Subject: Robot arm for 300 kg, 200 a year

Hello,

We build loading cells for forging and press shops. We need a floor-mounted six-axis industrial robot arm that lifts 300 kg, gripper included. The load's centre of gravity lies up to 250 mm in front of the tool face and 150 mm off its axis. We expect to take 200 arms a year.

The wrist centre must reach at least 2.3 m from the swivel axis. Machines stand all round the arm, so it has to serve the full circle, ±180°, with no blind sector. We need 85°/s on the three main axes, 100°/s on wrist roll and bend, and 160°/s on tool turn, in three shifts.

Our grippers fit ISO 9409-1-160-11-M12. Our plinths are 0.9 m by 1.3 m, with eight countersunk M20 anchors equally spaced on a 560 mm circle in the middle. Everything fixed to the floor, sockets included, must stay within the plinth. Our cranes limit the complete arm to 2.8 t.

We supply the control cabinet. It has three-phase 200 V servo amplifiers, three of 26 A and three of 12 A, and 24 V brake outputs. The arm must hold its load when power fails, and must know its position after a weekend switched off.

The shops are dusty, with scale and splashed coolant, and loose cables get torn off. The main axes need mechanical end stops that hold at full load and speed, as ISO 10218-1 asks. Our fitters must be able to change a motor without taking the arm down or teaching the programs again.

We are aiming at a production cost of about €40,000 per arm without the cabinet. Processes and suppliers are up to you.

Kind regards,
Head of Engineering, handling cells

# The design

## What 300 kg half a metre out asks for

With 230 mm from wrist centre to tool face, the load sits √(480² + 150²) = 503 mm from the wrist centre. That is 300 × 9.81 × 0.503 = 1,480 N m on roll and bend.

The lengths are 325 mm from swivel to shoulder, 1,000 mm of lower arm, and 1,270 mm of forearm set 200 mm above the elbow. With the lower arm 75° forward and the forearm 15° down, the reach is 325 + 966 + 1,227 + 52 = 2,569 mm.

With the forearm level, the payload alone puts 300 × 9.81 × 1.75 = 5,150 N m on axis 3. The largest motor for a 26 A amplifier gives 28 N m. Through a 192.75:1 reducer at 82 % that is 4,425 N m. So the arm has to be balanced.

## Where the motors sit and what balances them

| Choice | Taken | Alternative | Why it loses |
|---|---|---|---|
| Forearm drive | motor at the shoulder, 370 mm crank and rear link | motor at the elbow | motor and reducer, 72 kg, add 683 N m to axis 2, which has about 125 to spare |
| Balance of axis 3 | counterweight on the crank | larger motor | needs more than 26 A |
| Balance of axis 2 | two spring balancers | second weight | only 460 mm lie between shoulder and turret floor; 3,460 N m needs 3,460 / (9.81 × 0.46 × sin 75°) = 794 kg, which breaks 2.8 t |
| Wrist motors | behind the elbow | at the wrist | 32 kg at 1.27 m adds 400 N m to axis 3, which has almost none |
| Stop of axis 1 | trailing slider | fixed nose | dog and nose are 50 and 36 wide at about 385 mm radius, and block 6.4° at either end |

Each balancer nests two springs with a joint rate of 17 N/mm. At 75° they are compressed 346 mm and pull 5.9 kN on a 295 mm lever. The pair gives 3,460 N m.

The link's lever about the elbow shrinks to 370 × sin 150° = 185 mm at the widest angle between lower arm and crank. That angle is therefore kept between 40° and 150°, with buffers just beyond.

## Torque, axis by axis

| Axis | Needed, N m | Continuous torque, N m |
|---|---|---|
| 1 swivel | acceleration only: about 5,170 kg m² to 95°/s in 0.8 s | 11,000 peak |
| 2 lower arm | 7,710 − 3,460 = 4,250; 4,300 at worst (estimate) | 4,425 |
| 3 forearm | 4,380, load 567 mm from the wrist centre (estimate) | 4,425 |
| 4 roll | 1,480 plus the hand's own weight when it is bent | 12 × 161.8 × 0.86 = 1,670 |
| 5 bend | 1,480 plus the hand's own weight | 12 × 166.5 × 0.85 = 1,698 from the motor; 1,600 for the reducer's nominal life |
| 6 turn | 300 × 9.81 × 0.15 = 441 | 784, set by the reducer |

At 3,200 rpm the ratios allow 99, 118, 115 and 206°/s. The axes are rated at 95, 110, 110 and 180°/s. A main brake holds 45 × 192.75 = 8,670 N m.

A crossed-roller bearing of 474 × 614 mm takes the tilting moment of axis 1. The roll reducer's own bearing sees about 5,000 N m in acceleration and allows 7,050. The payload stresses the 194 × 10 forearm pipe to 2,943 × 1.63 / 253 cm³ = 19 MPa at its flange.

## A full circle with a stop in it

From 173.5° on, a dog on the swivel plate pushes a sprung slider along a slot. At 181° the slider's target leaves the overtravel switch. At 182° the slider meets a crush tube of 30 × 5.5 mm. Its 423 mm² yield at about 150 kN, and 48 mm of crushing takes 7.2 kJ. The swinging arm brings an estimated 7.1 kJ.

Polyurethane buffers are to stop axes 2 and 3. Those in the balancers are sized for 2.2 kJ, without the motor's push of up to 11,000 × 0.034 / 0.295 = 1,270 J. All must be worked out with it before release.

## Three wrist drives in one pipe

Spur gears lead from the wrist motors to three concentric shafts, 56, 38 and 22 mm in diameter. The outer one turns the roll reducer. The others go on through mitre gears to bend and turn. Two needle cages inside the middle shaft steady the innermost one, which turns at 1,710 rpm when the tool turns at 180°/s.

## Castings, pins and pipe

The cost aim decides two things. Axes 1 to 3 use the same type of motor, reducer and motor base. The large housings are sand castings, because at 200 a year a pattern replaces the repeated fitting and welding of boxes.

| Pieces | Material | Process |
|---|---|---|
| Base, swivel housing, motor bases | cast iron | sand cast, milled |
| Turret, swivel plate, lower arm, crank, link, elbow frame, wrist body and holder | ductile iron | sand cast, milled |
| Counterweight | cast steel | sand cast, with a slot cored to thin it |
| Pins, centre shaft, drive shafts | 42CrMo4 | turned or milled, bearing journals of the drive shafts ground |
| Forearm pipe, its flange and bell | S355 | turned or sawn, welded, then finish-milled |
| Spur gears | 16MnCr5 | hobbed, case-hardened |
| Balancer tubes; rods | S355; C45 | honed after welding; ground and chromed |
| Floor plate; connector box, lid and lead guard | S235; DC01 | laser-cut; also bent |
| Wrist cap and cover | aluminium 6061-T6 | turned; milled |
| Tool flange | C45 | turned, drilled |

The castings carry 1.2° of draft and generally 3 mm of stock on machined faces. The forearm is a welded tube because a casting would need a long core, held only by the 60 mm throats at its ends. Its bell is milled last, from the flange's finished face and spigot, so that welding distortion is cut away.

Motors, reducers, mitre gears, bearings, seals, buffers and connectors are bought.

## Cables and grease out of harm's way

Six flat cables, 9 mm thick, stand on edge inside the base. They roll in a loop of (308 − 172) / 2 = 68 mm radius as axis 1 turns, so nothing winds up outside. Three round cables go on through the hollow lower arm to the elbow. Between turret and lower arm they hang in an open belly, clamped at both ends. Every length has keyed plugs and is renewed by itself.

The leads of motor 2 bow 200 mm out from the turret's far cheek, where they could be caught and torn off. A guard of 3 mm sheet, screwed to the cheek, covers them from behind, from outside and, below the motor, from the front. It lies within 480 mm of the shoulder axis, and beside the cheeks the counterweight comes no nearer to that axis than 555 mm.

Three lithium cells keep the encoders' turn counts. Any two hold the supply while the third is changed.

Each reducer is greased in place, with an inlet and an outlet.

## Building it and changing a motor

1. Build base, bearing, swivel plate and first reducer, and bolt them to the floor plate.
2. Add the turret, then lower arm and crank, already joined by their centre shaft.
3. Fit the shoulder reducers, motors and counterweight.
4. Hang the forearm, then add link, balancers and wrist.
5. Lay the harness, screw on the guard over the leads of motor 2, grease, and set the encoders.

An M20 support bolt through each turret cheek holds lower arm or crank while its motor is off. At motor 2 the guard over the leads comes off first, by four screws. A wrist motor takes its brake along, so the gripper must rest on a stand before one comes off. Pairs of 6 mm holes across the joints take a gauge that restores zero. Diamond pins locate seven of the bolted joints, so that a spare part there sits close to the old one's place.

## Check against the brief

The model doesn't yet include the changes required below before release: it still has the present crush tubes, slot, link buffers, counterweight and balancer springs, and lacks the guards over the leads of motors 3 to 6 and the sleeve over the belly.

| Target | Verdict |
|---|---|
| 300 kg, 250 mm ahead and 150 mm off axis | to be tested; by estimate axes 2 and 3 hold it with 1 to 3 % in hand; bend has 1,600 − 1,480 = 120 N m left for the hand's own weight, which must still be worked out |
| Reach 2.3 m | met, 2,569 mm |
| ±180° | met; the slider meets its tube only at 182° |
| 85 / 100 / 160°/s | met, 95 / 110 / 180 |
| Tool flange and anchors | met in size, 11 M12 and a 12 mm pin hole on 160 mm, eight countersunk holes on 560 mm; the anchors' pull in an emergency stop is yet to be calculated |
| Plinth 0.9 × 1.3 m | met; from the anchors' centre the sockets reach 556 mm of 650, the grease nipple 394 mm of 450 |
| 2.8 t | met, 2,347 kg with floor plate; weigh the first arm, as its castings may bring it to about 2,480 |
| Amplifiers, 24 V brakes | met; three motors of 26 A and three of 12 A, all for 200 V and with 24 V brakes |
| Holds its load without power | met; 8,670 against 4,380 N m on the main axes, 16 × 161.8 = 2,590 against 1,480 plus the hand on roll, a little more on bend, 16 × 93 = 1,490 against 441 on turn |
| Position kept when off | cells provided; to be tested |
| End stops to ISO 10218-1 | missed; crush tubes, slot and link buffers must be changed as set out below, the other buffers recalculated, and all then tested |
| Dust, coolant, three shifts | to be tested; first the motors need a stated protection class, and the life of reducers and balancer springs a sum from the buyer's working cycle, still to be asked for |
| No loose cables to tear off | missed; the belly between turret and lower arm is exposed, and so are the leads to motors 3 to 6. Guards must cover these leads too before release, and a tough sleeve that opens lengthwise the belly, which moves with the arm; the clearance of both to crank and counterweight is to be worked out |
| Motor change in place, programs kept | provided for; to be tested |
| 200 a year, €40,000 | not costed; quotes must be gathered and added up; shared main drives and sand castings serve it |

Weak spots, all open except that axes 2 and 3 limit each other:

- Axes 2 and 3 have only 1 to 3 % of continuous torque in hand, which heavier castings can use up. Counterweight and balancer springs must be matched to the castings' greatest weight, to leave clearly more.
- The crush tubes have about 1 % of energy in hand, and may jam in their slot as they swell. Plate and tubes are renewed after a crash. Before release, tubes and slot must be changed to take clearly more energy, with the motor still pushing, and to leave room for the swelling. Longer tubes also need a wider connector box, which clears the stop plate by only 3 mm on either side.
- A full-speed crash into the link buffers can yield crank and elbow frame locally, so both are inspected afterwards. Before release, longer, softer buffers must keep both below yield, which may cost a few degrees between 40° and 150°.
- Axes 2 and 3 limit each other, so neither has its whole range while the other stands still.
- Shrinkage is likely in the elbow frame's tail and in the wrist holder. The foundry must work out feeders and chills for both before the patterns are made. The first castings are to be sectioned or radiographed.

design.py (build123d, millimetres) builds the pieces and their assembly, and ends with product, the parts list, where each made piece names the folder of its shop programs. Its other words: bodies: what moves as one, the first standing still; joins: how the copies of a body hold; joints: a tree, each at 0 in the pose drawn; stops: copies that meet at the end of a range; loops: pins that close a linkage; couples: gears, screws, belts and cables; followers: pushed along until they touch; springs: their two ends; cables: drawn only; order: each copy with the way it comes from, and how far; show: about six seconds of the product at work; stands: false if it is held, hung or bolted down; mounted: what a wall, door or bench holds; pushed: stays until it is moved on; yearly: how many are made in a year; spec: the ratings, loads, sizes and flows of such a product; turn: leaves its place by turning; drives: what moves each axis; tools: tool points with their payload; tolerances: datums, sizes and fits that matter, by piece. Part 1 of 6:

FILE: design.py
import math
from functools import cache
from typing import NamedTuple

from build123d import *


# ---------------------------------------------------------------- axes and pose
SHOULDER_X, SHOULDER_Z = 325, 865  # axes 2 and 3, from axis 1 and the floor
ARM = 1000  # shoulder to elbow; the rear link has the same length
CRANK = 370  # crank and elbow tail
OFFSET = 200  # elbow to axis 4
FOREARM = 1270  # elbow to wrist centre, along axis 4
HAND = 230  # wrist centre to tool face
SWIVEL, LEAN, DIP = -28, 20, 44
BEND = 90 - DIP

# ---------------------------------------------------------------- shop sizes
STOCK, SEAT_STOCK = 3, 2  # machining stock on castings, and on the bolt seats in their cored pockets
DRAFT = 1.2  # degrees
SLOPE = math.tan(math.radians(DRAFT))
LEAD_IN = 1
PITCH = {3: 0.5, 4: 0.7, 5: 0.8, 6: 1, 8: 1.25, 10: 1.5, 12: 1.75, 16: 2, 20: 2.5}
TAP_DRILL = {3: 2.5, 4: 3.3, 5: 4.2, 6: 5, 8: 6.8, 10: 8.5, 12: 10.2, 16: 14, 20: 17.5}
CLEAR = {3: 3.4, 4: 4.5, 5: 5.5, 6: 6.6, 8: 9, 10: 11, 12: 13.5, 16: 17.5, 20: 22}
SINK = {5: 10, 6: 11, 8: 15, 10: 18, 12: 20, 16: 26, 20: 33}
HEAD = {3: (5.5, 2.5), 4: (7, 3), 5: (8.5, 4), 6: (10, 5), 8: (13, 6), 10: (16, 8), 12: (18, 10), 16: (24, 14), 20: (30, 17)}  # ISO 4762: across, key
POINT = 0.3  # a drill's point, in diameters
CORD, GROOVE_W, GROOVE_H = 3, 4, 2.3  # O-rings in face grooves
SLIP, WIDE_SLIP = 0.04, 0.2  # a pilot's clearance comes off the shaft; the wide one is for the pilots of housing, swivel plate and turret, and a floor pin
PRESS, GRIP = 0.04, 0.012  # interference of pins and bushes, and of bearing rings
SEAT_P7, SEAT_R7 = 0.04, 0.06  # the mean interference of outer rings whose load swings round them
HUB_GRIP, MITRE_GRIP = 0.025, 0.01  # a keyed hub is ground this much under its size, and goes on warm
BACKLASH = 0.2
SHIM = 1  # picked from 0.5 to 1.5 at assembly: shims set the preload of tapered bearings, the mesh of mitre gears and the seat of the main reducers


def circle(d, count, start=0):
    """Points evenly spaced on a circle."""
    return at_angles(d, [start + 360 * k / count for k in range(count)])


def at_angles(d, angles):
    return [(d / 2 * math.cos(math.radians(a)), d / 2 * math.sin(math.radians(a))) for a in angles]


def corners(x, y):
    return [(x, y), (-x, y), (-x, -y), (x, -y)]


def up(z):
    return Plane.XY.offset(z)


def down(z):
    return Plane((0, 0, z), x_dir=(1, 0, 0), z_dir=(0, 0, -1))


def flank(side, x=0, z=0):
    """The plane y = 0 through (x, z), facing the near (-1) or far (1) side."""
    return Plane((x, 0, z), x_dir=(-side, 0, 0), z_dir=(0, side, 0))


def radial(angle, r, z=0, plane=Plane.XY):
    """The plane that faces outward at that angle, radius and height about a plane's normal."""
    return Plane(plane.location * Rot(0, 0, angle) * Pos(r, 0, z) * Rot(0, 90, 0))


def across(side, points):
    """Points (x, z) as they lie on the flank of that side."""
    return [(-side * x, z) for x, z in points]


NEAR, FAR = -1, 1
SIDES = (NEAR, FAR)


# ---------------------------------------------------------------- turned outlines
def steps(z, *runs):
    """A contour of (diameter, z) from z upward; a run is (diameter, end) or a cone (first, last diameter, end)."""
    points = []
    for *sizes, end in runs:
        points += [p for p in ((sizes[0], z), (sizes[-1], end)) if p not in points[-1:]]
        z = end
    return points


def outline(outside, inside=None, edge=0.5):
    """The closed half section of a round piece, its square outer edges chamfered."""
    inside = inside or [(0, outside[0][1]), (0, outside[-1][1])]
    loop = outside + [p for p in inside[::-1] if p not in outside]
    points = []
    for before, corner, after in zip(loop[-1:] + loop, loop, loop[1:] + loop[:1]):
        a, b = (Vector((p[0] - corner[0]) / 2, p[1] - corner[1]) for p in (before, after))
        if edge and corner[0] and a.cross(b).Z < 0 and abs(a.dot(b)) < 1e-6 and min(a.length, b.length) > 2 * edge:
            points += [(corner[0] + 2 * edge * v.X, corner[1] + edge * v.Y) for v in (a.normalized(), b.normalized())]
        else:
            points.append(corner)
    return points


def ring(bore, outside, thickness):
    return [(bore, 0), (outside, 0), (outside, thickness), (bore, thickness)]


def polygon(points, radius=0):
    turn = sum(a[0] * b[1] - a[1] * b[0] for a, b in zip(points, points[1:] + points[:1]))
    with BuildSketch() as sketch:
        Polygon(*(points if turn > 0 else points[::-1]), align=None)
        if radius:
            fillet(sketch.vertices(), radius)
    return sketch.sketch


def discs(d, points=((0, 0),)):
    with BuildSketch() as sketch:
        with Locations(*points):
            Circle(d / 2)
    return sketch.sketch


def oblong(w, h, radius=0, at=(0, 0)):
    return polygon([(at[0] + x, at[1] + y) for x, y in corners(w / 2, h / 2)], radius)


def belt(a, ra, b, rb):
    """Two circles and their common tangents."""
    way = Vector(b) - Vector(a)
    spread = math.degrees(math.acos((ra - rb) / way.length))
    on = lambda centre, r, angle: Vector(centre) + way.normalized().rotate(Axis.Z, angle) * r
    with BuildSketch() as sketch:
        with BuildLine():
            ThreePointArc(on(a, ra, spread), on(a, ra, 180), on(a, ra, -spread))
            Line(on(a, ra, -spread), on(b, rb, -spread))
            ThreePointArc(on(b, rb, -spread), on(b, rb, 0), on(b, rb, spread))
            Line(on(b, rb, spread), on(a, ra, spread))
        make_face()
    return sketch.sketch


def turn(section, plane=Plane.XY, mode=Mode.ADD):
    """Revolves a half section of (diameter, z) about the plane's normal."""
    half = plane.location * (Plane.XZ * polygon([(d / 2, z) for d, z in section]))
    return revolve(half, Axis(plane.origin, plane.z_dir), mode=mode)


def slab(sketch, plane, start, end, taper=0, mode=Mode.ADD):
    """Extrudes a sketch between two heights over a plane."""
    return extrude(plane.offset(start) * sketch, amount=abs(end - start), dir=plane.z_dir * math.copysign(1, end - start), taper=taper, mode=mode)


def drafted(sketch, plane, widest, *ends):
    """Extrudes a sketch from the height where the piece is widest to either end, with draft."""
    for end in ends:
        slab(sketch, plane, widest, end, DRAFT)


# ---------------------------------------------------------------- machined features
class Seat(NamedTuple):
    """A cored recess, machined from top down to floor; its floor reaches in to the diameter inner. Without inner it goes through."""

    plane: Plane
    d: float
    top: float
    floor: float
    inner: float | None = None
    fit: bool = False

    def section(self):
        above = self.top + STOCK + 1
        mouth = [(self.d, self.top - LEAD_IN), (self.d + 2 * (above - self.top + LEAD_IN), above)] if self.fit else [(self.d, above)]
        return [(0, self.floor), (self.d, self.floor), *mouth, (0, above)]

    def cored(self):
        floor, mouth = self.floor + (-1 if self.inner is None else STOCK), self.top + STOCK + 1
        d, lean = self.d - 2 * STOCK, SLOPE * (mouth - floor)
        return outline(steps(floor, (d - lean, d + lean, mouth)), edge=0)


class Facing(NamedTuple):
    """A ring face at z between two diameters. With spigot, a pilot of the inner diameter stands that high on it."""

    plane: Plane
    d: float
    z: float
    inner: float = 0
    spigot: float = 0

    def section(self):
        top = self.z + self.spigot + STOCK + 1
        tip = [(self.inner - 2 * LEAD_IN, top), (self.inner - 2 * LEAD_IN, self.z + self.spigot), (self.inner, self.z + self.spigot - LEAD_IN)]
        return [(self.inner, self.z), (self.d, self.z), (self.d, top), *(tip if self.spigot else [(self.inner, top)])]


class Groove(NamedTuple):
    """The groove of an O-ring of that bore, in the face at z."""

    plane: Plane
    bore: float
    z: float

    def section(self):
        return [(self.bore + CORD + x, self.z + z) for x, z in ((-GROOVE_W, -GROOVE_H), (GROOVE_W, -GROOVE_H), (GROOVE_W, 0), (-GROOVE_W, 0))]


class Notch(NamedTuple):
    """A turned groove: the diameters of its mouth and its floor, and its two walls."""

    mouth: float
    floor: float
    start: float
    end: float

    def section(self):
        return [(self.mouth, self.start), (self.floor, self.start), (self.floor, self.end), (self.mouth, self.end)]


class Pad(NamedTuple):
    """A flat face at z, w by h about a point, with the stock over it."""

    plane: Plane
    w: float
    h: float
    z: float
    at: tuple = (0, 0)
    stock: float = STOCK


class Holes(NamedTuple):
    """Holes that start on a plane. tap and tap through: d is the thread; drill: through; flat and ream: blind; sink: a countersink."""

    plane: Plane
    points: list
    kind: str
    d: float
    depth: float
    sink: float = 0

    def drilled(self):
        """The drill's diameter, and the depth of its tip."""
        if self.kind in ("tap", "tap through"):
            d = TAP_DRILL[self.d]
            return d, round(self.threaded() + 2 * PITCH[self.d] + POINT * d, 1)
        d = self.d - 0.3 * (self.kind == "ream")
        return d, self.depth if self.kind == "flat" else round(self.depth + (0.2 if self.kind == "ream" else 1) + POINT * d, 1)

    def threaded(self):
        return self.depth + 2.5 * PITCH[self.d] * (self.kind == "tap through")

    def section(self):
        d, tip = self.drilled()
        wide = self.threaded() if self.kind.startswith("tap") else self.depth
        foot = [] if self.kind == "flat" else [(d, POINT * d - tip)] + [(d, -wide)] * (d != self.d)
        mouth = [(self.d, (self.d - self.sink) / 2), (self.sink, 0)] if self.sink else [(self.d, 0)]
        return [(0, -tip), *foot, (self.d, -wide), *mouth, (0, 0)]

    def places(self, frame=Location(), lift=0):
        """Where screws sit whose heads bear lift over the holes' mouths."""
        return [frame * self.plane.location * Pos(x, y, lift) for x, y in self.points]

    def threads(self):
        ends = lambda p: [tuple(self.plane.from_local_coords((*p, z))) for z in (0, -self.depth)]
        return [{"male": False, "d": self.d, "pitch": PITCH[self.d], "from": ends(p)[0], "to": ends(p)[1]} for p in self.points]


def bolt_holes(plane, points, size, depth, sunk=0):
    """Clearance holes for screws of that size, with a counterbore or spot face if sunk."""
    return [Holes(plane, points, "flat", SINK[size], sunk)] * bool(sunk) + [Holes(plane, points, "drill", CLEAR[size], depth)]


def port(plane, depth):
    """A grease port: its thread, and the way that is drilled on from it."""
    return [Holes(plane, [(0, 0)], "tap", 10, 12), Holes(plane, [(0, 0)], "drill", 8, depth)]


def zero_hole(plane):
    """One of a pair across a joint. The two pins of the mastering gauge enter them only when the axis stands at zero"""
    return Holes(plane, [(0, 0)], "ream", 6, 8)


class Dowels(NamedTuple):
    """A diamond pin clocks a bolted joint about its pilot, or about a round pin at the first of two points.
    The pins stand half in the face of the plane, and half in the piece that is put on it"""

    plane: Plane
    points: list
    d: float
    length: float
    slip: float = SLIP  # of the diamond pin's head
    position: float = 0.06  # the zone in which a jig holds the holes, so that a spare goes on without fitting

    def below(self):
        return Holes(self.plane, self.points, "ream", self.d, self.length / 2)

    def above(self, frame=Location()):
        return Holes(Plane(frame * self.plane.location * Rot(180, 0, 0)), [(x, -y) for x, y in self.points], "ream", self.d, self.length / 2 + 1)


def cut_away(cutters):
    if cutters:
        add(cutters, mode=Mode.SUBTRACT)


def drill(holes):
    cutters = [turn(hole.section(), mode=Mode.PRIVATE) for hole in holes]
    cut_away([place * cutter for hole, cutter in zip(holes, cutters) for place in hole.places()])


def core_out(cuts):
    cut_away([turn(cut.cored(), cut.plane, Mode.PRIVATE) for cut in cuts if isinstance(cut, Seat)])


def machine(cuts):
    cut_away([slab(oblong(cut.w, cut.h, 10, cut.at), cut.plane, cut.z, cut.z + cut.stock + 1, mode=Mode.PRIVATE) if isinstance(cut, Pad)
              else turn(cut.section(), cut.plane, Mode.PRIVATE) for cut in cuts])


def machined(casting, cuts, holes):
    with BuildPart() as piece:
        add(casting)
        machine(cuts)
        drill(holes)
    return piece.part


def turned(section, holes=(), notches=()):
    with BuildPart() as piece:
        turn(section)
        for notch in notches:
            turn(notch.section(), mode=Mode.SUBTRACT)
        drill(holes)
    return piece.part


class Bearing(NamedTuple):
    name: str
    bore: float
    outside: float
    width: float
    grams: float
    taper: float = 0
    grip: float = GRIP  # of the outer ring

    def seat(self):
        return self.outside - self.grip

    def journal(self):
        return self.bore + GRIP


class Key(NamedTuple):
    """A parallel key to DIN 6885; it lies on the +X side of its shaft."""

    w: float
    h: float
    length: float
    depth: float = 3.5

    def reach(self, shaft):
        return shaft / 2 - self.depth + self.h + 0.3


class Gear(NamedTuple):
    module: float
    teeth: int
    start: float
    end: float

    def tip(self):
        return self.module * (self.teeth + 2)


class Mitre(NamedTuple):
    """A straight mitre gear. From the apex lie its toe, the start of its bore, and the shoulder behind its shim."""

    module: float
    teeth: int
    toe: float
    recess: float
    shoulder: float
    hub: float
    bore: float
    key: Key


def keyway(key, shaft, start, end):
    """Cuts the keyway of a hub."""
    slab(oblong(key.reach(shaft), key.w, at=(key.reach(shaft) / 2, 0)), Plane.XY, start, end, mode=Mode.SUBTRACT)


def key_outline(key):
    with BuildSketch() as sketch:
        SlotOverall(key.length, key.w)
    return sketch.sketch


def key_plane(shaft, z):
    return Plane((shaft / 2, 0, z), x_dir=(0, 0, 1), z_dir=(1, 0, 0))


def gap_flank(module, teeth):
    """One flank of a gap between teeth of 20 degrees, as radius and angle from the gap's middle: the root, and three points of the involute."""
    pitch = module * teeth / 2
    base, root, tip = pitch * math.cos(math.radians(20)), pitch - 1.25 * module, pitch + 1.05 * module
    involute = lambda r: math.tan(a := math.acos(min(base / r, 1))) - a
    half = lambda r: math.degrees((math.pi * module / 2 + BACKLASH) / (2 * pitch) - involute(pitch) + involute(r))
    low = max(base, root + 0.3 * module)
    return [(r, half(r)) for r in (root, low, 0.6 * low + 0.4 * tip, tip)]


def gap_edges(flank_points, angle):
    """The root and both flanks of the gap at that angle, and the flanks' tips."""
    near, far = ([Vector(r, 0).rotate(Axis.Z, angle + side * half) for r, half in flank_points] for side in SIDES)
    edges = [edge for side in (near, far) for edge in (Edge.make_line(*side[:2]), Edge.make_three_point_arc(*side[1:]))]
    return [*edges, Edge.make_line(near[0], far[0])], near[-1], far[-1]


def tooth_gaps(gear):
    """The gaps of a spur gear; a tooth lies on +X."""
    points = gap_flank(gear.module, gear.teeth)
    gaps = [gap_edges(points, (k + 0.5) * 360 / gear.teeth) for k in range(gear.teeth)]
    edges = [edge for (own, _, end), (_, start, _) in zip(gaps, gaps[1:] + gaps[:1]) for edge in (*own, Edge.make_line(end, start))]
    return Face(Wire.make_circle(points[-1][0] + 1), [Wire(edges)])


def mitre_gap(mitre):
    """The gap on +X. It has the flanks of the spur gear that lies in the back cone, and runs toward the apex."""
    cone = mitre.module * mitre.teeth / math.sqrt(2)
    sections = []
    for share in (0.6, 1.1):
        edges, near, far = gap_edges([(share * r, half) for r, half in gap_flank(mitre.module, mitre.teeth * math.sqrt(2))], 0)
        back = Plane((0, 0, share * cone * math.sqrt(2)), x_dir=(1, 0, -1), z_dir=(1, 0, 1))
        peak = Vector(near.X + mitre.module, 0)
        sections.append(back * Face(Wire([*edges, Edge.make_line(near, peak), Edge.make_line(peak, far)])))
    return loft(sections, ruled=True, mode=Mode.PRIVATE)


# ================================================================ sizes
# ---------------------------------------------------------------- bearings and seals, all
CENTRE_BEARING = Bearing("tapered roller bearing 32016", 80, 125, 29, 1270, 3, SEAT_R7)
ELBOW_BEARING = Bearing("tapered roller bearing 32920", 100, 140, 25, 1150, 2.5, SEAT_R7)
LINK_BEARING = Bearing("tapered roller bearing 32011", 55, 90, 23, 560, 2.5, SEAT_P7)
FOOT_BEARING = Bearing("double-row spherical roller bearing BS2-2209-2RS", 45, 85, 28, 640, grip=SEAT_P7)
ROD_BEARING = Bearing("spherical plain bearing GE50 ES-2RS", 50, 75, 35, 560, grip=SEAT_P7)
ROLL_BEARING = Bearing("ball bearing 6010-2RS", 50, 80, 16, 260)
BEND_REAR_BEARING = Bearing("ball bearing 6007-2RS", 35, 62, 14, 155, grip=0)  # the rear bearings of shafts 5 and 6 float in their seats
BEND_FRONT_BEARING = Bearing("ball bearing 6207", 35, 72, 17, 290)
TURN_REAR_BEARING = Bearing("ball bearing 6204-2RS", 20, 47, 14, 105, grip=0)
TURN_FRONT_BEARING = Bearing("ball bearing 6904-2RS", 20, 37, 9, 37)
CROSS_BEARING = Bearing("ball bearing 6005", 25, 47, 12, 80)
HOLDER_BEARING = Bearing("thin-section ball bearing 6817-2RS", 85, 110, 13, 270)
MOTOR_SEAL, CENTRE_SEAL, HOLDER_SEAL, SHAFT_SEAL = (55, 72, 8), (100, 125, 12), (85, 105, 7), (55, 68, 8)  # shaft, outside, width
ELBOW_CAP, NILOS_T = (130, 12), 0.3  # they keep the grease in the bearings of elbow and link
SHIMS = {"Centre": (56, 72), "Link": (45, 55), "Shaft 4": (50, 62), "Shaft 5": (35, 45), "Shaft 6": (20, 28)}  # DIN 988
# Grease lies in five rooms: the three main reducers, the elbow gearbox, and the wrist with its three reducers. Each reducer has a port on either side,
# so that new grease pushes the old through it. Faces without an O-ring get liquid gasket: the centre shaft's flange, the upper bearing housing, the wrist cover.


# ---------------------------------------------------------------- motors: the flange is z = 0, the shaft points to -z
class Motor(NamedTuple):
    name: str
    square: float
    length: float
    cap: tuple  # encoder: diameter, length
    pilot: float
    bolt_circle: float
    bolt: int
    flange: float
    shaft: tuple  # diameter, length, thread
    key: Key
    rotor: tuple  # diameter, length
    plugs: tuple  # elbow plugs for power and brake, and for the encoder: diameter, height
    grams: tuple  # frame, rotor, brake, encoder

    def bolts(self):
        return circle(self.bolt_circle, 4, 45)

    def plug(self, which):
        """The end of the power (0) or encoder (1) plug, which points to -y."""
        side, z = ((self.square, self.length - 28), (self.cap[0], self.length + 16))[which]
        return (0, -side / 2 - self.plugs[which][1], z)


MAIN_MOTOR = Motor("AC servo motor 5.9 kW 28 N m, to 3200 rpm, 200 V 26 A, with 24 V brake 45 N m, absolute encoder and thermal protector",
                   220, 175, (140, 50), 200, 235, 12, 20, (35, 65, 10), Key(10, 8, 45, 5), (110, 90), ((44, 84), (28, 62)), (17500, 6500, 2500, 500))
WRIST_MOTOR = Motor("AC servo motor 2.5 kW 12 N m, to 3200 rpm, 200 V 12 A, with 24 V brake 16 N m, absolute encoder and thermal protector",
                    130, 170, (96, 35), 110, 145, 8, 12, (24, 55, 8), Key(8, 7, 32, 4), (70, 90), ((34, 45), (22, 34)), (6800, 2500, 1100, 300))
MOTOR_PILOT_H, MOTOR_SHOULDER, WRIST_MOTOR_RING = 4, 10, 115


# ---------------------------------------------------------------- cycloidal reducers: the output face is z = 0, the input side +z
class Reducer(NamedTuple):
    name: str
    ratio: float
    length: float
    output: tuple  # diameter, height
    carrier: float
    body: float  # the case's pilot
    flange: tuple  # diameter, from, to
    case_bolts: tuple  # circle, count, size
    output_bolts: tuple
    head_z: float  # where the through-bolts bear; 0 if the output is tapped
    output_ring: float  # the bores of the O-rings; screws that come from outside pass outside them
    case_ring: float
    grams: tuple  # case, carrier, input

    def case_points(self):
        return circle(*self.case_bolts[:2], 180 / self.case_bolts[1])

    def output_points(self):
        return circle(*self.output_bolts[:2], 180 / self.output_bolts[1])

    def case_end(self):
        return self.length - 3

    def case_ring_z(self):
        """The O-ring lies in the case's end, or in its flange if the end has no face to meet."""
        return self.case_end() if self.case_ring < self.body else self.flange[2]


MAIN_REDUCER = Reducer("two-stage cycloidal reducer, RV-450E class, ratio 192.75", 192.75, 128, (280, 12), 256, 325, (370, 78, 112), (348, 24, 12),
                       (200, 12, 16), 95, 265, 310, (17000, 27000, 1100))
# The roll reducer's bearing carries wrist and payload: 3100 N m at rest and 5000 in speeding up, of the 7050 that its class allows.
ROLL_REDUCER = Reducer("hollow two-stage cycloidal reducer, RV-380N class, ratio 75", 75, 115, (256, 20), 190, 240, (300, 63, 85), (280, 24, 10), (220, 24, 10),
                       0, 190, 258, (18000, 25500, 500))
BEND_REDUCER = Reducer("two-stage cycloidal reducer with input shaft, RV-160N class, ratio 81", 81, 87, (170, 8), 156, 208, (244, 36, 58), (227, 16, 8),
                       (124, 12, 12), 63, 155, 193, (7500, 10000, 900))
TURN_REDUCER = Reducer("two-stage cycloidal reducer with input shaft, RV-80N class, ratio 101", 101, 62, (144, 22), 122, 160, (186, 33, 45), (173, 16, 6),
                       (124, 12, 10), 0, 60, 146, (3500, 5500, 300))
PILOT_H = 6

# The motor base of axes 1 to 3, in its reducer's coordinates
MOTOR_BASE_FLANGE, MOTOR_FACE, MOTOR_SEAL_Z = 134, 163, 142
MAIN_GEAR_HUB, MAIN_GEAR_TIP, MAIN_GEAR_WEB = 55, 36, 12
MOTOR_BASE_CUTS = [
    Facing(Plane.XY, 270, MOTOR_FACE, MAIN_MOTOR.pilot - 12),
    Seat(Plane.XY, MAIN_MOTOR.pilot, MOTOR_FACE, MOTOR_FACE - MOTOR_PILOT_H - 2, 60, True),
    Seat(Plane.XY, MOTOR_SEAL[1], MOTOR_FACE - MOTOR_PILOT_H - 2, MOTOR_SEAL_Z, 56, True),
    Facing(down(0), 380, -MAIN_REDUCER.flange[2], 310),
    Seat(down(0), MAIN_REDUCER.body, -MAIN_REDUCER.flange[2], -MAIN_REDUCER.case_end() - 0.2, 294, True),
]
MOTOR_BASE_HOLES = [
    *bolt_holes(up(MOTOR_BASE_FLANGE + 4), MAIN_REDUCER.case_points(), 12, 26, 4),
    MAIN_MOTOR_TAPS := Holes(up(MOTOR_FACE), MAIN_MOTOR.bolts(), "tap", 12, 19),
    MOTOR_BASE_PORT := Holes(up(MOTOR_FACE - 12), at_angles(288, [90]), "tap through", 10, 20),
]
REDUCER_SHIM = (MAIN_REDUCER.body + 1, MAIN_REDUCER.flange[0])

# ---------------------------------------------------------------- base and axis 1
PLATE, PLATE_T, PLATE_CORNER = 760, 25, 14
FOOT_TOP, FOOT_PAD = 50, 170
DRUM_D, DRUM_BORE, DRUM_TOP, DRUM_PILOT = 744, 648, 218, 660
FLOOR_BOLTS = corners(335, 255) + corners(255, 335)
EYEBOLTS = corners(335, 335)
GREASE_LINE_D, DRUM_PORT_Z, AT_DRUM_PORT = 6, 190, Rot(0, 0, -79)  # the nipple on the drum feeds the crossed-roller bearing
DRUM_PORT = radial(0, DRUM_D / 2 - 1, DRUM_PORT_Z, Plane(AT_DRUM_PORT))
FOOT_PORT, GREASE_CHANNEL = radial(90, PLATE / 2, 38), (22, 13, PLATE / 2 - 40)  # the line to the reducer of axis 1 lies under the foot: width, depth, end
CABLE_WINDOW, WINDOW_CORNER, WINDOW_GROMMET_X = (170, 114, 114), 25, (-358, -338)  # width, height, z
# The collar floats on its pilot until the reducer has centred it on the crossed-roller bearing, and is then bolted from below
COLLAR_Z, COLLAR_D, COLLAR_PILOT, COLLAR_FLOAT = 90, 296, 180, 1
COLLAR_BOLTS, COLLAR_SINK = circle(228, 12, 15), 20
# Six flat cables stand on edge, one on another in clip-on combs, and roll in a loop of 7.5 times their thickness as axis 1 turns. The outer leg lies on the base's
# wall, the inner one on a drum that turns with the turret. Each ends in a plug on the turret, and is renewed by itself through window and slot
BAND = {"user": 13, "wrist motors": 26, "motor 2": 24, "motor 1": 24, "signals": 20, "motor 3": 24}  # widths, from below
BAND_T, BAND_WEB, LOOP_R = 9, 1, (172, 308)  # thickness, gap; inner and outer leg
BAND_H = sum(BAND.values()) + BAND_WEB * len(BAND)
BAND_AT = {name: sum(list(BAND.values())[:k]) + w / 2 + BAND_WEB * (k + 0.5) for k, (name, w) in enumerate(BAND.items())}
LINER = (310, 628, 3)  # bore, outside, thickness
BAND_Z = FOOT_TOP + LINER[2]
WINDOW_THROAT = (50, BAND_H + 7, BAND_Z + BAND_H / 2 + 1.5)  # the window is taller where the cables pass: width, height, z
LOOP_CLAMP_ANGLE, LOOP_CLAMP, LOOP_CLAMP_FOOT, LOOP_CLAMP_SCREWS = 165, (16, 24, BAND_H + 6), 8, [(-22, 0), (-42, 0)]
AT_LOOP_CLAMP = Rot(0, 0, LOOP_CLAMP_ANGLE) * Pos(LOOP_R[1], 0, FOOT_TOP)
DRUM_CLAMP_ANGLE, LOOP_ANGLE = 247.5, 90  # the clamp on the turning drum; where the loop turns back while axis 1 stands at zero


def loop_angle(swivel):
    """Where the loop turns back. At +-180 its outer leg is 10 and 140 degrees long, its inner leg 273 and 42."""
    return LOOP_ANGLE + swivel * LOOP_R[0] / sum(LOOP_R)


EARTH_AT, LUG_T, LUG_BARREL = (-455, -140), 1, (14, 11)  # the barrel's distance and height
SWIVEL_OUTPUT_Z = 167
BOX_BACK, BOX_HALF, BOX_TOP, BOX_STEP, BOX_FRONT, BOX_HIGH, BOX_NOSE = -527, 200, 317, -455, -388, 399, -322
SHEET, SHEET_R = 3, 3
BOX_FOOT, BOX_FEET = 34, [(x, s * (BOX_HALF - 22)) for s in SIDES for x in (-498, -448)]
BOX_SCREWS = [(-484, 200), (-484, 260)]  # x, z
LID_TAB, LID_CORNER = 44, 5
CLINCH = {4: (5.4, 7.9, 2), 6: (8.75, 11, 4)}  # self-clinching nuts: hole, body, height
SOCKET, SOCKET_WINDOW, SOCKET_SCREWS = (43, 134, 29), (35, 112), corners(16, 65)  # Han 24 B bulkhead housing
SOCKET_SHELL, GLAND, GLAND_PITCH = 40, (30, 16), 36  # each socket is shut behind by a shell with cable glands: its depth; a gland's diameter and length
SOCKETS = [(y, 135) for y in (-105, -35, 35, 105)]  # y, z: main motors, signals, wrist motors, user lines
BAND_SOCKETS = {**{name: (SOCKETS[0][0], SOCKETS[0][1] + k * GLAND_PITCH) for k, name in enumerate(("motor 2", "motor 1", "motor 3"), -1)},
                **dict(zip(("signals", "wrist motors", "user"), SOCKETS[1:]))}
SWITCH_D, SWITCH_Z, SWITCH_REACH, SWITCH_TAIL = 18, 356, 7, 36
BOX_FOOT_X = (BOX_BACK + 14, -385)
BOX_WING = [(BOX_BACK, FOOT_TOP + 8), (BOX_NOSE, FOOT_TOP + 8), (BOX_NOSE, 268), (BOX_FRONT + 10, BOX_HIGH), (BOX_STEP, BOX_HIGH), (BOX_STEP, BOX_TOP),
            (BOX_BACK, BOX_TOP)]
BOX_REAR = Plane((BOX_BACK, 0, 0), x_dir=(0, -1, 0), z_dir=(-1, 0, 0))
SOCKET_NUTS = Holes(BOX_REAR, [(u - y, v + z) for y, z in SOCKETS for u, v in SOCKET_SCREWS], "drill", CLINCH[4][0], SHEET)
GROMMET_X, GROMMET_D = -511, 10
LID_PLAY = 0.1
LID_HALF, LID_TAB_Z, LID_RELIEF = BOX_HALF - SHEET - LID_PLAY, BOX_SCREWS[0][1] - 16, 8
LID_NUTS = [Holes(flank(side).offset(LID_HALF), across(side, BOX_SCREWS), "drill", CLINCH[6][0], SHEET) for side in SIDES]
LID_PATH = [(BOX_FRONT, BOX_HIGH), (BOX_STEP, BOX_HIGH), (BOX_STEP, BOX_TOP), (BOX_BACK + SHEET + 0.5, BOX_TOP)]

HOUSING_FLANGE_TOP, NECK_D, NECK_TOP = 270, 640, 334
HOUSING_BOLTS = circle(694, 24, 7.5)
SLEW_BORE, SLEW_RACE, SLEW_D, SLEW_Z, SLEW_H, SLEW_STEP = 474, 544, 614, 280, 54, 4  # crossed-roller bearing
SLEW_OUTER_R = 292
SLEW_OUTER_BOLTS, SLEW_INNER_BOLTS = circle(2 * SLEW_OUTER_R, 24), circle(504, 24, 7.5)
TABLE_Z, TABLE_TOP, TABLE_D = SLEW_Z + SLEW_H + SLEW_STEP, 372, 740
WELL_D, WELL_BORE, TURRET_PILOT = 448, 410, 440
WELL_SEAT = SWIVEL_OUTPUT_Z + MAIN_REDUCER.flange[1] - SHIM
WEB = 31  # what a main reducer's case is bolted to
CABLE_SLOT_ANGLE, CABLE_SLOT_R, CABLE_SLOT, SLOT_CORNER, SLOT_PITCH = -65, 210, (36, 100), 12, 14  # the cables' plugs pass it
SLOT_AT = {name: SLOT_PITCH * ((len(BAND) - 1) / 2 - k) for k, name in enumerate(BAND)}
WELL_FOOT, LOOP_DRUM, DRUM_FLANGE_D = WELL_SEAT - WEB, (334, 1.5, BAND_Z + 3), 382  # the drum's outside, wall and lower edge
DRUM_SCREW_CIRCLE, DRUM_CLAMP, DRUM_CLAMP_FOOT = 368, (14, 24), (26, 66, 10)
DRUM_SCREWS, DRUM_CLAMP_SCREWS = (at_angles(DRUM_SCREW_CIRCLE, angles) for angles in ((0, 120), [DRUM_CLAMP_ANGLE + side * 7.5 for side in SIDES]))
DRUM_TAPS, DRUM_CLAMP_TAPS = (Holes(down(WELL_FOOT), [(x, -y) for x, y in points], "tap", 6, 15) for points in (DRUM_SCREWS, DRUM_CLAMP_SCREWS))
SLOT_GROMMET_Z = (WELL_FOOT, TABLE_TOP + 16)  # it fills the slot, and so shuts the motor's well from the drum
TURRET_BOLTS = at_angles(600, [0, 20, -20, 100, -100, 120, -120, 140, -140, 160, -160, 180])
SWIVEL_ZERO = -30  # where the zero holes of axis 1 lie
FLOOR_DOWELS = Dowels(up(PLATE_T), corners(290, 290)[::2], 16, 28, WIDE_SLIP, 0.2)
HOUSING_DOWELS = Dowels(up(DRUM_TOP), at_angles(694, [0]), 12, 28, position=0.1)
TURRET_DOWELS = Dowels(up(TABLE_TOP), at_angles(600, [50]), 16, 28, position=0.1)

# The trailing stop of axis 1. From 173.5 degrees on, the dog takes the slider along its slot, against the springs that centre it.
# At 181 the target leaves the overtravel switch; at 182 the slider meets a crush tube, which takes 7.2 kJ at 150 kN in 48 mm: arm, payload and rotor at full reach
# and speed bring 7.1. The blow tips the slider with 4.8 kN m, which its lips and its target hold with 55 kN each. Plate and tubes are renewed after such a crash.
DOG_REACH, DOG_W = 393, 50
STOP_BOSS, STOP_PLATE, STOP_T, STOP_TRAVEL = (400, 270, 48), (388, 176), 25, 56  # the boss's reach, width and height
STOP_FACE = Plane((-STOP_BOSS[0], 0, HOUSING_FLANGE_TOP), x_dir=(0, -1, 0), z_dir=(-1, 0, -SLOPE))
STOP_BOLTS, SLIDER_AT, STOP_PLATE_AT = [(y, -STOP_BOSS[2] / 2) for y in (-110, -40, 40, 110)], (0, SWITCH_Z - HOUSING_FLANGE_TOP), (0, 36)
SLIDER, SLIDER_FLANGE, SLIDER_NOSE, SLIDER_PLAY = (84, 39.5), (70, 6), (36, 30, 29), 0.6  # length, height; height, thickness; length, height, reach
CRUSH_TUBE = (30, 5.5, 72)  # outside, wall, length
STOP_SLOT = (SLIDER[0] + 2 * (STOP_TRAVEL + CRUSH_TUBE[2]), SLIDER[1] + 0.5, 3, SLIDER_AT)
STOP_SPRING, STOP_SPRING_FREE, SPRING_POCKET = (1.4, 18, 18), 195, 5  # wire, outside, active coils
STOP_SPRING_FITTED = CRUSH_TUBE[2] + STOP_TRAVEL + SPRING_POCKET
TARGET, TARGET_Z, TARGET_SINK, TARGET_SCREWS = (100, 70, 18), STOP_T + SLIDER_PLAY, 10, corners(29, 11)
SLIDER_ENDS = [radial(angle, SLIDER[0] / 2, STOP_T - CRUSH_TUBE[0] / 2) for angle in (0, 180)]
SLIDER_HOLES = [SLIDER_TAPS := Holes(up(TARGET_Z), TARGET_SCREWS, "tap", 10, 20),
                *(Holes(end, [(0, 0)], "flat", STOP_SPRING[1] + 1, SPRING_POCKET) for end in SLIDER_ENDS)]
TARGET_HOLES = bolt_holes(up(TARGET[2]), TARGET_SCREWS, 10, TARGET[2], TARGET_SINK)
STOP_PLATE_HOLES = bolt_holes(up(STOP_T), STOP_BOLTS, 20, STOP_T)

FLOOR_PLATE_HOLES = [
    Holes(up(PLATE_T), FLOOR_BOLTS, "tap through", 20, PLATE_T),
    Holes(up(PLATE_T), EYEBOLTS, "drill", CLEAR[20], PLATE_T),
    Holes(up(PLATE_T), circle(560, 8, 22.5), "drill", 22, PLATE_T, 42),  # for countersunk M20 anchors
    FLOOR_DOWELS.below(),
]
BASE_CUTS = [
    Facing(Plane.XY, DRUM_D + 8, DRUM_TOP, DRUM_BORE - 8),
    Seat(Plane.XY, DRUM_PILOT, DRUM_TOP, DRUM_TOP - PILOT_H - 4, DRUM_BORE - 8, True),
    Facing(Plane.XY, COLLAR_D + 4, COLLAR_Z, COLLAR_PILOT - 16),
    Seat(Plane.XY, COLLAR_PILOT, COLLAR_Z, COLLAR_Z - PILOT_H - 4, COLLAR_PILOT - 16, True),
    *(Pad(down(0), FOOT_PAD + 12, FOOT_PAD + 12, -PLATE_T, p) for p in corners((PLATE - FOOT_PAD) / 2, (PLATE - FOOT_PAD) / 2)),
    Pad(down(0), GREASE_CHANNEL[0], GREASE_CHANNEL[2] - 60, -PLATE_T - STOCK - GREASE_CHANNEL[1], (0, -30 - GREASE_CHANNEL[2] / 2), GREASE_CHANNEL[1]),
]
BASE_HOLES = [
    *bolt_holes(up(FOOT_TOP), FLOOR_BOLTS, 20, FOOT_TOP - PLATE_T, 1),
    *bolt_holes(down(PLATE_T + STOCK), COLLAR_BOLTS, 16, COLLAR_Z - PLATE_T - STOCK, COLLAR_SINK),
    Holes(up(FOOT_TOP), EYEBOLTS, "tap through", 20, FOOT_TOP - PLATE_T),
    Holes(up(DRUM_TOP), HOUSING_BOLTS, "tap", 16, 32),
    FLOOR_DOWELS.above(), HOUSING_DOWELS.below(), *port(FOOT_PORT, PLATE / 2 - GREASE_CHANNEL[2]),
    *port(DRUM_PORT, (DRUM_D - DRUM_BORE) / 2),
    BOX_TAPS := Holes(up(FOOT_TOP), BOX_FEET, "tap through", 8, 22),
    LOOP_CLAMP_TAPS := Holes(Plane(AT_LOOP_CLAMP), LOOP_CLAMP_SCREWS, "tap", 6, 11),
    EARTH_TAP := Holes(up(FOOT_TOP), [EARTH_AT], "tap", 6, 12),
]
COLLAR = outline(steps(COLLAR_Z - PILOT_H, (COLLAR_PILOT - COLLAR_FLOAT, COLLAR_Z), (COLLAR_D, SWIVEL_OUTPUT_Z + PILOT_H)),
                 steps(COLLAR_Z - PILOT_H, (0, SWIVEL_OUTPUT_Z), (MAIN_REDUCER.output[0], SWIVEL_OUTPUT_Z + PILOT_H)), LEAD_IN)
COLLAR_HOLES = [
    Holes(down(COLLAR_Z), COLLAR_BOLTS, "tap", 16, 28),
    Holes(up(SWIVEL_OUTPUT_Z), MAIN_REDUCER.output_points(), "tap", 16, 29),
    *port(down(COLLAR_Z - PILOT_H), SWIVEL_OUTPUT_Z - COLLAR_Z + PILOT_H),
]
HOUSING_SINK = 12
HOUSING_CUTS = [
    Facing(down(0), DRUM_D + 8, -DRUM_TOP, DRUM_PILOT - WIDE_SLIP, PILOT_H),
    Facing(down(0), DRUM_PILOT + 4, PILOT_H - DRUM_TOP, 616),
    Seat(Plane.XY, SLEW_D, NECK_TOP, SLEW_Z, 540, True),
]
HOUSING_HOLES = [
    *bolt_holes(up(HOUSING_FLANGE_TOP), HOUSING_BOLTS, 16, HOUSING_FLANGE_TOP - DRUM_TOP, HOUSING_SINK),
    Holes(up(SLEW_Z), SLEW_OUTER_BOLTS, "tap", 12, 22),
    Holes(Plane(AT_DRUM_PORT * Pos(0, 0, SLEW_Z)), [(SLEW_OUTER_R, 0)], "drill", GREASE_LINE_D, 42),
    STOP_TAPS := Holes(STOP_FACE, STOP_BOLTS, "tap", 20, 34),
    HOUSING_DOWELS.above(), zero_hole(radial(SWIVEL_ZERO, DRUM_D / 2, HOUSING_FLANGE_TOP - 12)),
]
SLEW_SINK = 13
SLEW_TAPS = Holes(up(TABLE_Z), SLEW_INNER_BOLTS, "tap", 12, 28)
TABLE_CUTS = [
    Facing(Plane.XY, TABLE_D + 8, TABLE_TOP, WELL_BORE - 4),
    Seat(Plane.XY, TURRET_PILOT, TABLE_TOP, TABLE_TOP - PILOT_H - 2, WELL_BORE - 4, True),
    Facing(Plane.XY, MAIN_REDUCER.flange[0] + 4, WELL_SEAT, MAIN_REDUCER.body - 12),
    Seat(Plane.XY, MAIN_REDUCER.body, WELL_SEAT, WELL_SEAT - WEB + 2, fit=True),
    Facing(down(0), SLEW_RACE + 4, -TABLE_Z, SLEW_BORE - WIDE_SLIP, PILOT_H),  # the reducer's seat is clocked true before the bolts are tightened
    Pad(Plane.XY, 50, DOG_W + 20, TABLE_TOP, (DOG_REACH - 15, 0)),
]
TABLE_HOLES = [
    *bolt_holes(up(TABLE_TOP), SLEW_INNER_BOLTS, 12, TABLE_TOP - TABLE_Z, SLEW_SINK),
    Holes(up(TABLE_TOP), TURRET_BOLTS, "tap through", 16, TABLE_TOP - TABLE_Z - 2),
    Holes(up(WELL_SEAT), MAIN_REDUCER.case_points(), "tap through", 12, WEB),
    DRUM_TAPS, DRUM_CLAMP_TAPS, TURRET_DOWELS.below(), zero_hole(radial(SWIVEL_ZERO, TABLE_D / 2, SWITCH_Z)),
]

# ---------------------------------------------------------------- turret
DISC_D, DISC_TOP, DISC_BORE, DISC_SOLE, TURRET_SINK = 756, 405, 404, 660, 16
DISC_FOOT = TABLE_TOP + 1  # the mould parts here
TURRET_SEATS = Holes(up(DISC_TOP - TURRET_SINK + SEAT_STOCK), TURRET_BOLTS, "flat", SINK[16], SEAT_STOCK)
CHEEK_IN, CHEEK_OUT, CHEEK_R, CHEEK_WALL = 158, 270, 232, 26
CHEEK_HEEL, CHEEK_TOE, SILL = -10, 365, 665
CHEEK_TOP, CHEEK_PAD = 196, (-110, 165)  # from the shoulder axis
CHEEK_CROWN = (9, 30, 70)  # under the ear the top rises so much; the half widths of crest and foot. Beside it the balancer swings past its range
OUTPUT_Y = CHEEK_IN + WEB + SHIM - MAIN_REDUCER.flange[1]  # the output faces of the shoulder reducers
ANCHOR_Z, EAR_R, EAR_OUT, EAR_NECK = 295, 46, 212, 206  # the neck stands back from the bolts of the balancer's foot
JUNCTION_X, JUNCTION_Z, JUNCTION_Y, JUNCTION_WALL = 98, 515, 336, 16
JUNCTION, JUNCTION_COVER, JUNCTION_BLEND = (176, 220), (174, 204), 14
JUNCTION_ROOM = (JUNCTION[0] - 2 * JUNCTION_WALL - 8, JUNCTION[1] - 2 * JUNCTION_WALL, 14)
GASKET_T, GASKET_GAP = 2, 1.6  # free and squeezed
JUNCTION_FACE = flank(NEAR, JUNCTION_X, JUNCTION_Z)
JUNCTION_SCREWS = corners(JUNCTION[0] / 2 - 10, JUNCTION[1] / 2 - 22)
BOARD, BOARD_AT, BOARD_T, BOARD_PLUG, STANDOFF = (110, 80), (0, 45), 1.6, (40, -10), 8
BOARD_HOLES = corners(BOARD[0] / 2 - 5, BOARD[1] / 2 - 5)
CELLS, CELL_PEGS = [(8, y) for y in (22, 0, -22)], [(-2.75, -6), (-49.23, 6)]  # holders for AA cells: plus pole, fixing holes
# Only signals meet in the terminal block. Four plugs stand out of its back through the window, and one out of its side
TERMINALS, TERMINALS_AT, TERMINAL_SCREWS, HARNESS_WINDOW = (66, 62, 34), (31, -48), [(0, -36), (0, 36)], (60, 60)
TERMINAL_PLUGS, PLUG_REACH = {"base": (-15, -14, 22), "wrist": (15, 14, 22), "motor 1": (-15, 14, 16), "motor 2": (15, -14, 16)}, 42  # x, y, diameter
TURRET_EARTH_AT, POWER_ENTRY_AT = (-50, -80), (-20, -31)  # in the junction box
POWER_ENTRY_D, MOTOR_COUPLER_SCREWS = 25, [(0, -20), (0, 20)]
LEAD_HOLES, LEAD_HOLE_D, LEAD_D = [(-318, 484), (-292, 452)], 22, (16, 9)  # y, z: where the power and encoder leads of the near motor leave the box
SIDE_PLUG = (JUNCTION_X + TERMINALS_AT[0] - TERMINALS[0] / 2, *LEAD_HOLES[1])
# The arm's harness is three cables with a keyed plug at either end, which pass the ways in the lower arm one by one. They are clamped on the turret and on the
# lower arm, and have their belly between the two clamps
WRIST_BAND, HARNESS_PITCH, HARNESS_PLUGS = (14, 20, 14), 19, {"signals": 22, "wrist motors": 28, "user": 22}
COUPLER, COUPLER_FOOT, COUPLER_AT, COUPLER_SCREWS = (100, 24, 66), 12, {"wrist motors": -16, "user": 18}, [(-43, 0), (43, 0)]
TURRET_COUPLER = Plane((256, -125, DISC_TOP))
CABLE_CLAMP, CABLE_CLAMP_Z, CABLE_CLAMP_SCREWS = (84, 24, 60), 45, [(-35, 0), (35, 0)]
TURRET_CLAMP = Plane(Rot(0, 0, 10) * Pos(255, 0, DISC_TOP))
FAR_LEAD_HOLE = (174, 490, 50)  # x, z, diameter
# The guard over the leads of motor 2: its middle, and the half widths to walls and feet; the inside of its outer wall; its foot, the top of its front, its top.
# It stays within 480 of the shoulder axis, and the counterweight passes at 555
LEAD_GUARD_X, LEAD_GUARD_Y, LEAD_GUARD_Z = (255, 145, 188), 503, (460, 725, 790)
LEAD_GUARD_TAPS = Holes(flank(FAR, LEAD_GUARD_X[0], 640).offset(CHEEK_OUT), corners(168, 40), "tap", 8, 15)
SUPPORT_R, SUPPORT_ANGLE = 209, 50  # M20 support bolts hold axes 2 and 3 while a motor is changed
DIP_RANGE = (-30, 125)
WEIGHT_OUTLINE, WEIGHT_HALF = [(-888, 198), (-941, 30), (-729, -89), (-556, 0), (-548, 181)], 425  # x, z from the shoulder
# Just past the upper end of axis 3 the counterweight lands on two buffers, which take the 2.2 kJ of full speed in 34 mm
BUFFER, BUFFER_GAP, BUFFERS = (100, 63, 16, 25), 3, at_angles(644, [150, 210])  # diameter, height, stud and its length
STOPPER, STOPPER_AT, STOPPER_BOLTS = (96, 45, 60), Pos(-94, -322, DISC_TOP), [(-34, 0), (34, 0)]
SCALE, SCALE_LAND, SCALE_TICK, SCALE_DEGREES = (26, 72), 1.5, (6, 0.3, 0.3), 5  # the plates on which the hubs' zero holes are read; length, width, depth
SCALE_SCREWS, SCALE_WINDOW = [(0, -29), (0, 29)], 7
SCALE_FACES = [Plane(radial(90 + 90 * side, CHEEK_R + SCALE_LAND, CHEEK_IN, flank(side, SHOULDER_X, SHOULDER_Z)).location * Rot(0, -DRAFT, 0) * Pos(-WEB / 2, 0))
               for side in SIDES]
SCALE_TICKS = [((SCALE[0] - SCALE_TICK[0]) / 2 - 1, (CHEEK_R + SCALE_LAND) * math.tan(math.radians(k))) for k in range(-SCALE_DEGREES, SCALE_DEGREES + 1)]
SCALE_TAPS = [Holes(face, SCALE_SCREWS, "tap", 4, 10) for face in SCALE_FACES]
PAD_TAPS = Holes(Plane.YZ.offset(SHOULDER_X + CHEEK_PAD[1] + 1), [(side * y, SHOULDER_Z + CHEEK_TOP - 16) for side in SIDES for y in (176, 214)], "tap", 10, 16)
NAME_PLATE, NAME_PLATE_UP, NAME_PLATE_T = (190, 150), 88, 1.5
NAME_SCREWS = corners(NAME_PLATE[0] / 2 - 8, NAME_PLATE[1] / 2 - 8)


def tangent(x, side):
    """Where a line from x on the disc touches the round of the cheek."""
    way = Vector(x - SHOULDER_X, DISC_TOP - SHOULDER_Z)
    touch = way.normalized().rotate(Axis.Z, side * math.degrees(math.acos(CHEEK_R / way.length))) * CHEEK_R
    return (SHOULDER_X + touch.X, SHOULDER_Z + touch.Y)


FRONT_SLOPE = Vector(tangent(CHEEK_TOE, 1)[0] - CHEEK_TOE, 0, tangent(CHEEK_TOE, 1)[1] - DISC_TOP).normalized()
FRONT_FACE = Plane(Vector(CHEEK_TOE, 0, DISC_TOP) + FRONT_SLOPE * NAME_PLATE_UP, x_dir=(0, 1, 0), z_dir=Vector(0, 1, 0).cross(FRONT_SLOPE))


def cheek_cuts(side):
    cheek, ear = flank(side, SHOULDER_X, SHOULDER_Z), flank(side, SHOULDER_X, SHOULDER_Z + ANCHOR_Z)
    return [Facing(cheek, MAIN_REDUCER.flange[0] + 5, CHEEK_IN + WEB, MAIN_REDUCER.body - 12),
            Seat(cheek, MAIN_REDUCER.body, CHEEK_IN + WEB, CHEEK_IN - 1, fit=True),
            Facing(ear, 2 * EAR_R + 4, EAR_OUT, 30),
            Seat(ear, FOOT_BEARING.bore, EAR_OUT, CHEEK_IN - 1, fit=True)]

def cheek_holes(side):
    cheek = flank(side, SHOULDER_X, SHOULDER_Z)
    return [Holes(cheek.offset(CHEEK_IN + WEB), MAIN_REDUCER.case_points(), "tap through", 12, WEB),
            Holes(cheek.offset(CHEEK_OUT), across(side, at_angles(2 * SUPPORT_R, [180 + SUPPORT_ANGLE])), "drill", 20.5, CHEEK_OUT - CHEEK_IN)]


TURRET_GRID = Holes(flank(FAR, JUNCTION_X + TERMINALS_AT[0], JUNCTION_Z + TERMINALS_AT[1]).offset(CHEEK_OUT),  # in line with the window of the near cheek
                    [(x, z) for x in (-24, -8, 8, 24) for z in (-24, -8, 8, 24) if x > -24 or z < 0],
                    "tap through", 8, CHEEK_WALL)  # for hold-down screws
TURRET_CUTS = [
    Facing(down(0), DISC_SOLE + 8, -TABLE_TOP, TURRET_PILOT - WIDE_SLIP, PILOT_H),
    Facing(down(0), TURRET_PILOT + 4, PILOT_H - TABLE_TOP, DISC_BORE - 4),
    *cheek_cuts(NEAR), *cheek_cuts(FAR),
]
TURRET_HOLES = [
    *bolt_holes(TURRET_SEATS.plane, TURRET_BOLTS, 16, TURRET_SEATS.plane.origin.Z - TABLE_TOP), TURRET_DOWELS.above(),
    *cheek_holes(NEAR), *cheek_holes(FAR), *SCALE_TAPS, *(zero_hole(face) for face in SCALE_FACES), PAD_TAPS,
    COVER_TAPS := Holes(JUNCTION_FACE.offset(JUNCTION_Y), JUNCTION_SCREWS, "tap", 6, 14),
    BOARD_TAPS := Holes(JUNCTION_FACE.offset(CHEEK_OUT), [(BOARD_AT[0] + x, BOARD_AT[1] + y) for x, y in BOARD_HOLES], "tap", 3, 8),
    TERMINAL_TAPS := Holes(JUNCTION_FACE.offset(CHEEK_OUT), [(TERMINALS_AT[0] + x, TERMINALS_AT[1] + y) for x, y in TERMINAL_SCREWS], "tap", 4, 10),
    POWER_ENTRY := Holes(JUNCTION_FACE.offset(CHEEK_OUT), [POWER_ENTRY_AT], "drill", POWER_ENTRY_D, CHEEK_WALL),
    MOTOR_COUPLER_TAPS := Holes(POWER_ENTRY.plane, [(POWER_ENTRY_AT[0] + x, POWER_ENTRY_AT[1] + y) for x, y in MOTOR_COUPLER_SCREWS], "tap", 4, 10),
    COUPLER_TAPS := Holes(TURRET_COUPLER, COUPLER_SCREWS, "tap", 6, 15),
    LEAD_ENTRIES := Holes(Plane((JUNCTION_X - JUNCTION[0] / 2, 0, 0), x_dir=(0, -1, 0), z_dir=(-1, 0, 0)), [(-y, z) for y, z in LEAD_HOLES], "drill",
                          LEAD_HOLE_D, JUNCTION_WALL + 6),
    TURRET_EARTH_TAP := Holes(JUNCTION_FACE.offset(CHEEK_OUT), [TURRET_EARTH_AT], "tap", 6, 12),
    NAME_TAPS := Holes(FRONT_FACE, NAME_SCREWS, "tap", 4, 10),
    STOPPER_TAPS := Holes(Plane(STOPPER_AT), STOPPER_BOLTS, "tap", 12, 24),
    BUFFER_TAPS := Holes(up(DISC_TOP), BUFFERS, "tap through", BUFFER[2], DISC_TOP - TABLE_TOP),
    Holes(TURRET_CLAMP, CABLE_CLAMP_SCREWS, "tap", 6, 13),
    LEAD_GUARD_TAPS,
]
STOPPER_HOLES = bolt_holes(up(STOPPER[2]), STOPPER_BOLTS, 12, STOPPER[2])

# ---------------------------------------------------------------- lower arm and crank: the shoulder is the origin
HUB_R, HUB_GAP, HUB_WEB, RIM_R, RIM_IN, RIM_OUT = 148, 6, 72, 205, 120, 152
RIM_HOLES = at_angles(372, [-30, -70, -110, -150])  # for hold-down screws
ARM_ROWS = [(60, -130, 192, 135), (217, -130, 175, 135), (373, -128, 163, 136), (530, -123, 154, 142), (687, -115, 145, 158), (843, -104, 125, 169),
            (1000, -92, 92, 171), (1157, -80, 60, 171)]  # z, rear, front, half width
ARM_WALL, ARM_CORNER = 20, 18
FORK_IN, FORK_OUT, FORK_R, CREST = 124, 174, 87, 882
SCOOP_R, SCOOP_TOP, SCOOP_FOOT = 110, (158, CREST), (258, 690)
ARM_CABLE_IN, ARM_CABLE_OUT, ARM_CABLE_D, SLEEVE_WAY = (68, 230), (78, 0), (70, 76), 60  # y, z in the rear wall; x, y in the scoop; the holes, and their linings' bore
ARM_CLAMP = Plane((ARM_ROWS[0][1] - 2, ARM_CABLE_IN[0], 141), x_dir=(0, -1, 0), z_dir=(-1, 0, 0))
ARM_CLAMP_HOLES = [(-55, 890), (70, 890)]  # x, z
CENTRE_SEAL_Y, CENTRE_BEARING_Y = 8, (22, 65)
CENTRE_FLANGE, CENTRE_BOLTS, CENTRE_PLATE_BOLTS = (148, 18), circle(126, 6), circle(44, 3)
CENTRE_FLANGE_Y = 78
ARM_PORT_Y, CRANK_PORT_Y = 58, CENTRE_FLANGE_Y + 4  # the grease of axes 2 and 3 leaves under the hubs
HUB_DRUM = HUB_WEB + 16  # the hubs' drums are drafted from here inward
ARM_PORT, CRANK_PORT = (radial(-90, HUB_R - SLOPE * (HUB_DRUM - y - 6), y, flank(side)) for side, y in ((FAR, ARM_PORT_Y), (NEAR, CRANK_PORT_Y)))
JAW_IN, JAW_OUT, JAW_R, CRANK_OUT = 50, 80, 61, 100  # the forks of the rear link
LEVER_R, FRAME_SOLE = HUB_R - 6, 58  # the crank's lever at the hub; the elbow frame's lower edge
# Four buffers on the lower arm guard the angle between it and the crank, and take 1.7 kJ and the work of gravity within 4.5 degrees
# At the least angle two meet anvils on the counterweight: 2 kJ in 33 mm, 61 kN each. At the most two meet shoes on the elbow frame: 21 mm, 95 kN each.
LINK_ANGLES, LINK_BUFFER, LINK_BUFFER_GAP = (40, 150), (80, 120, 16, 25), 1.5
ANVIL_X, ANVIL_HALF, LINK_BUFFER_AT = 250, 130, (85, 485)  # the anvils' face, behind the lower arm's middle; the buffers' y and z
SHOE, SHOE_AT, SHELF_L = (84, 80, 20), (-268, 68), 128  # length, width, thickness; x, y; the recess for their buffers
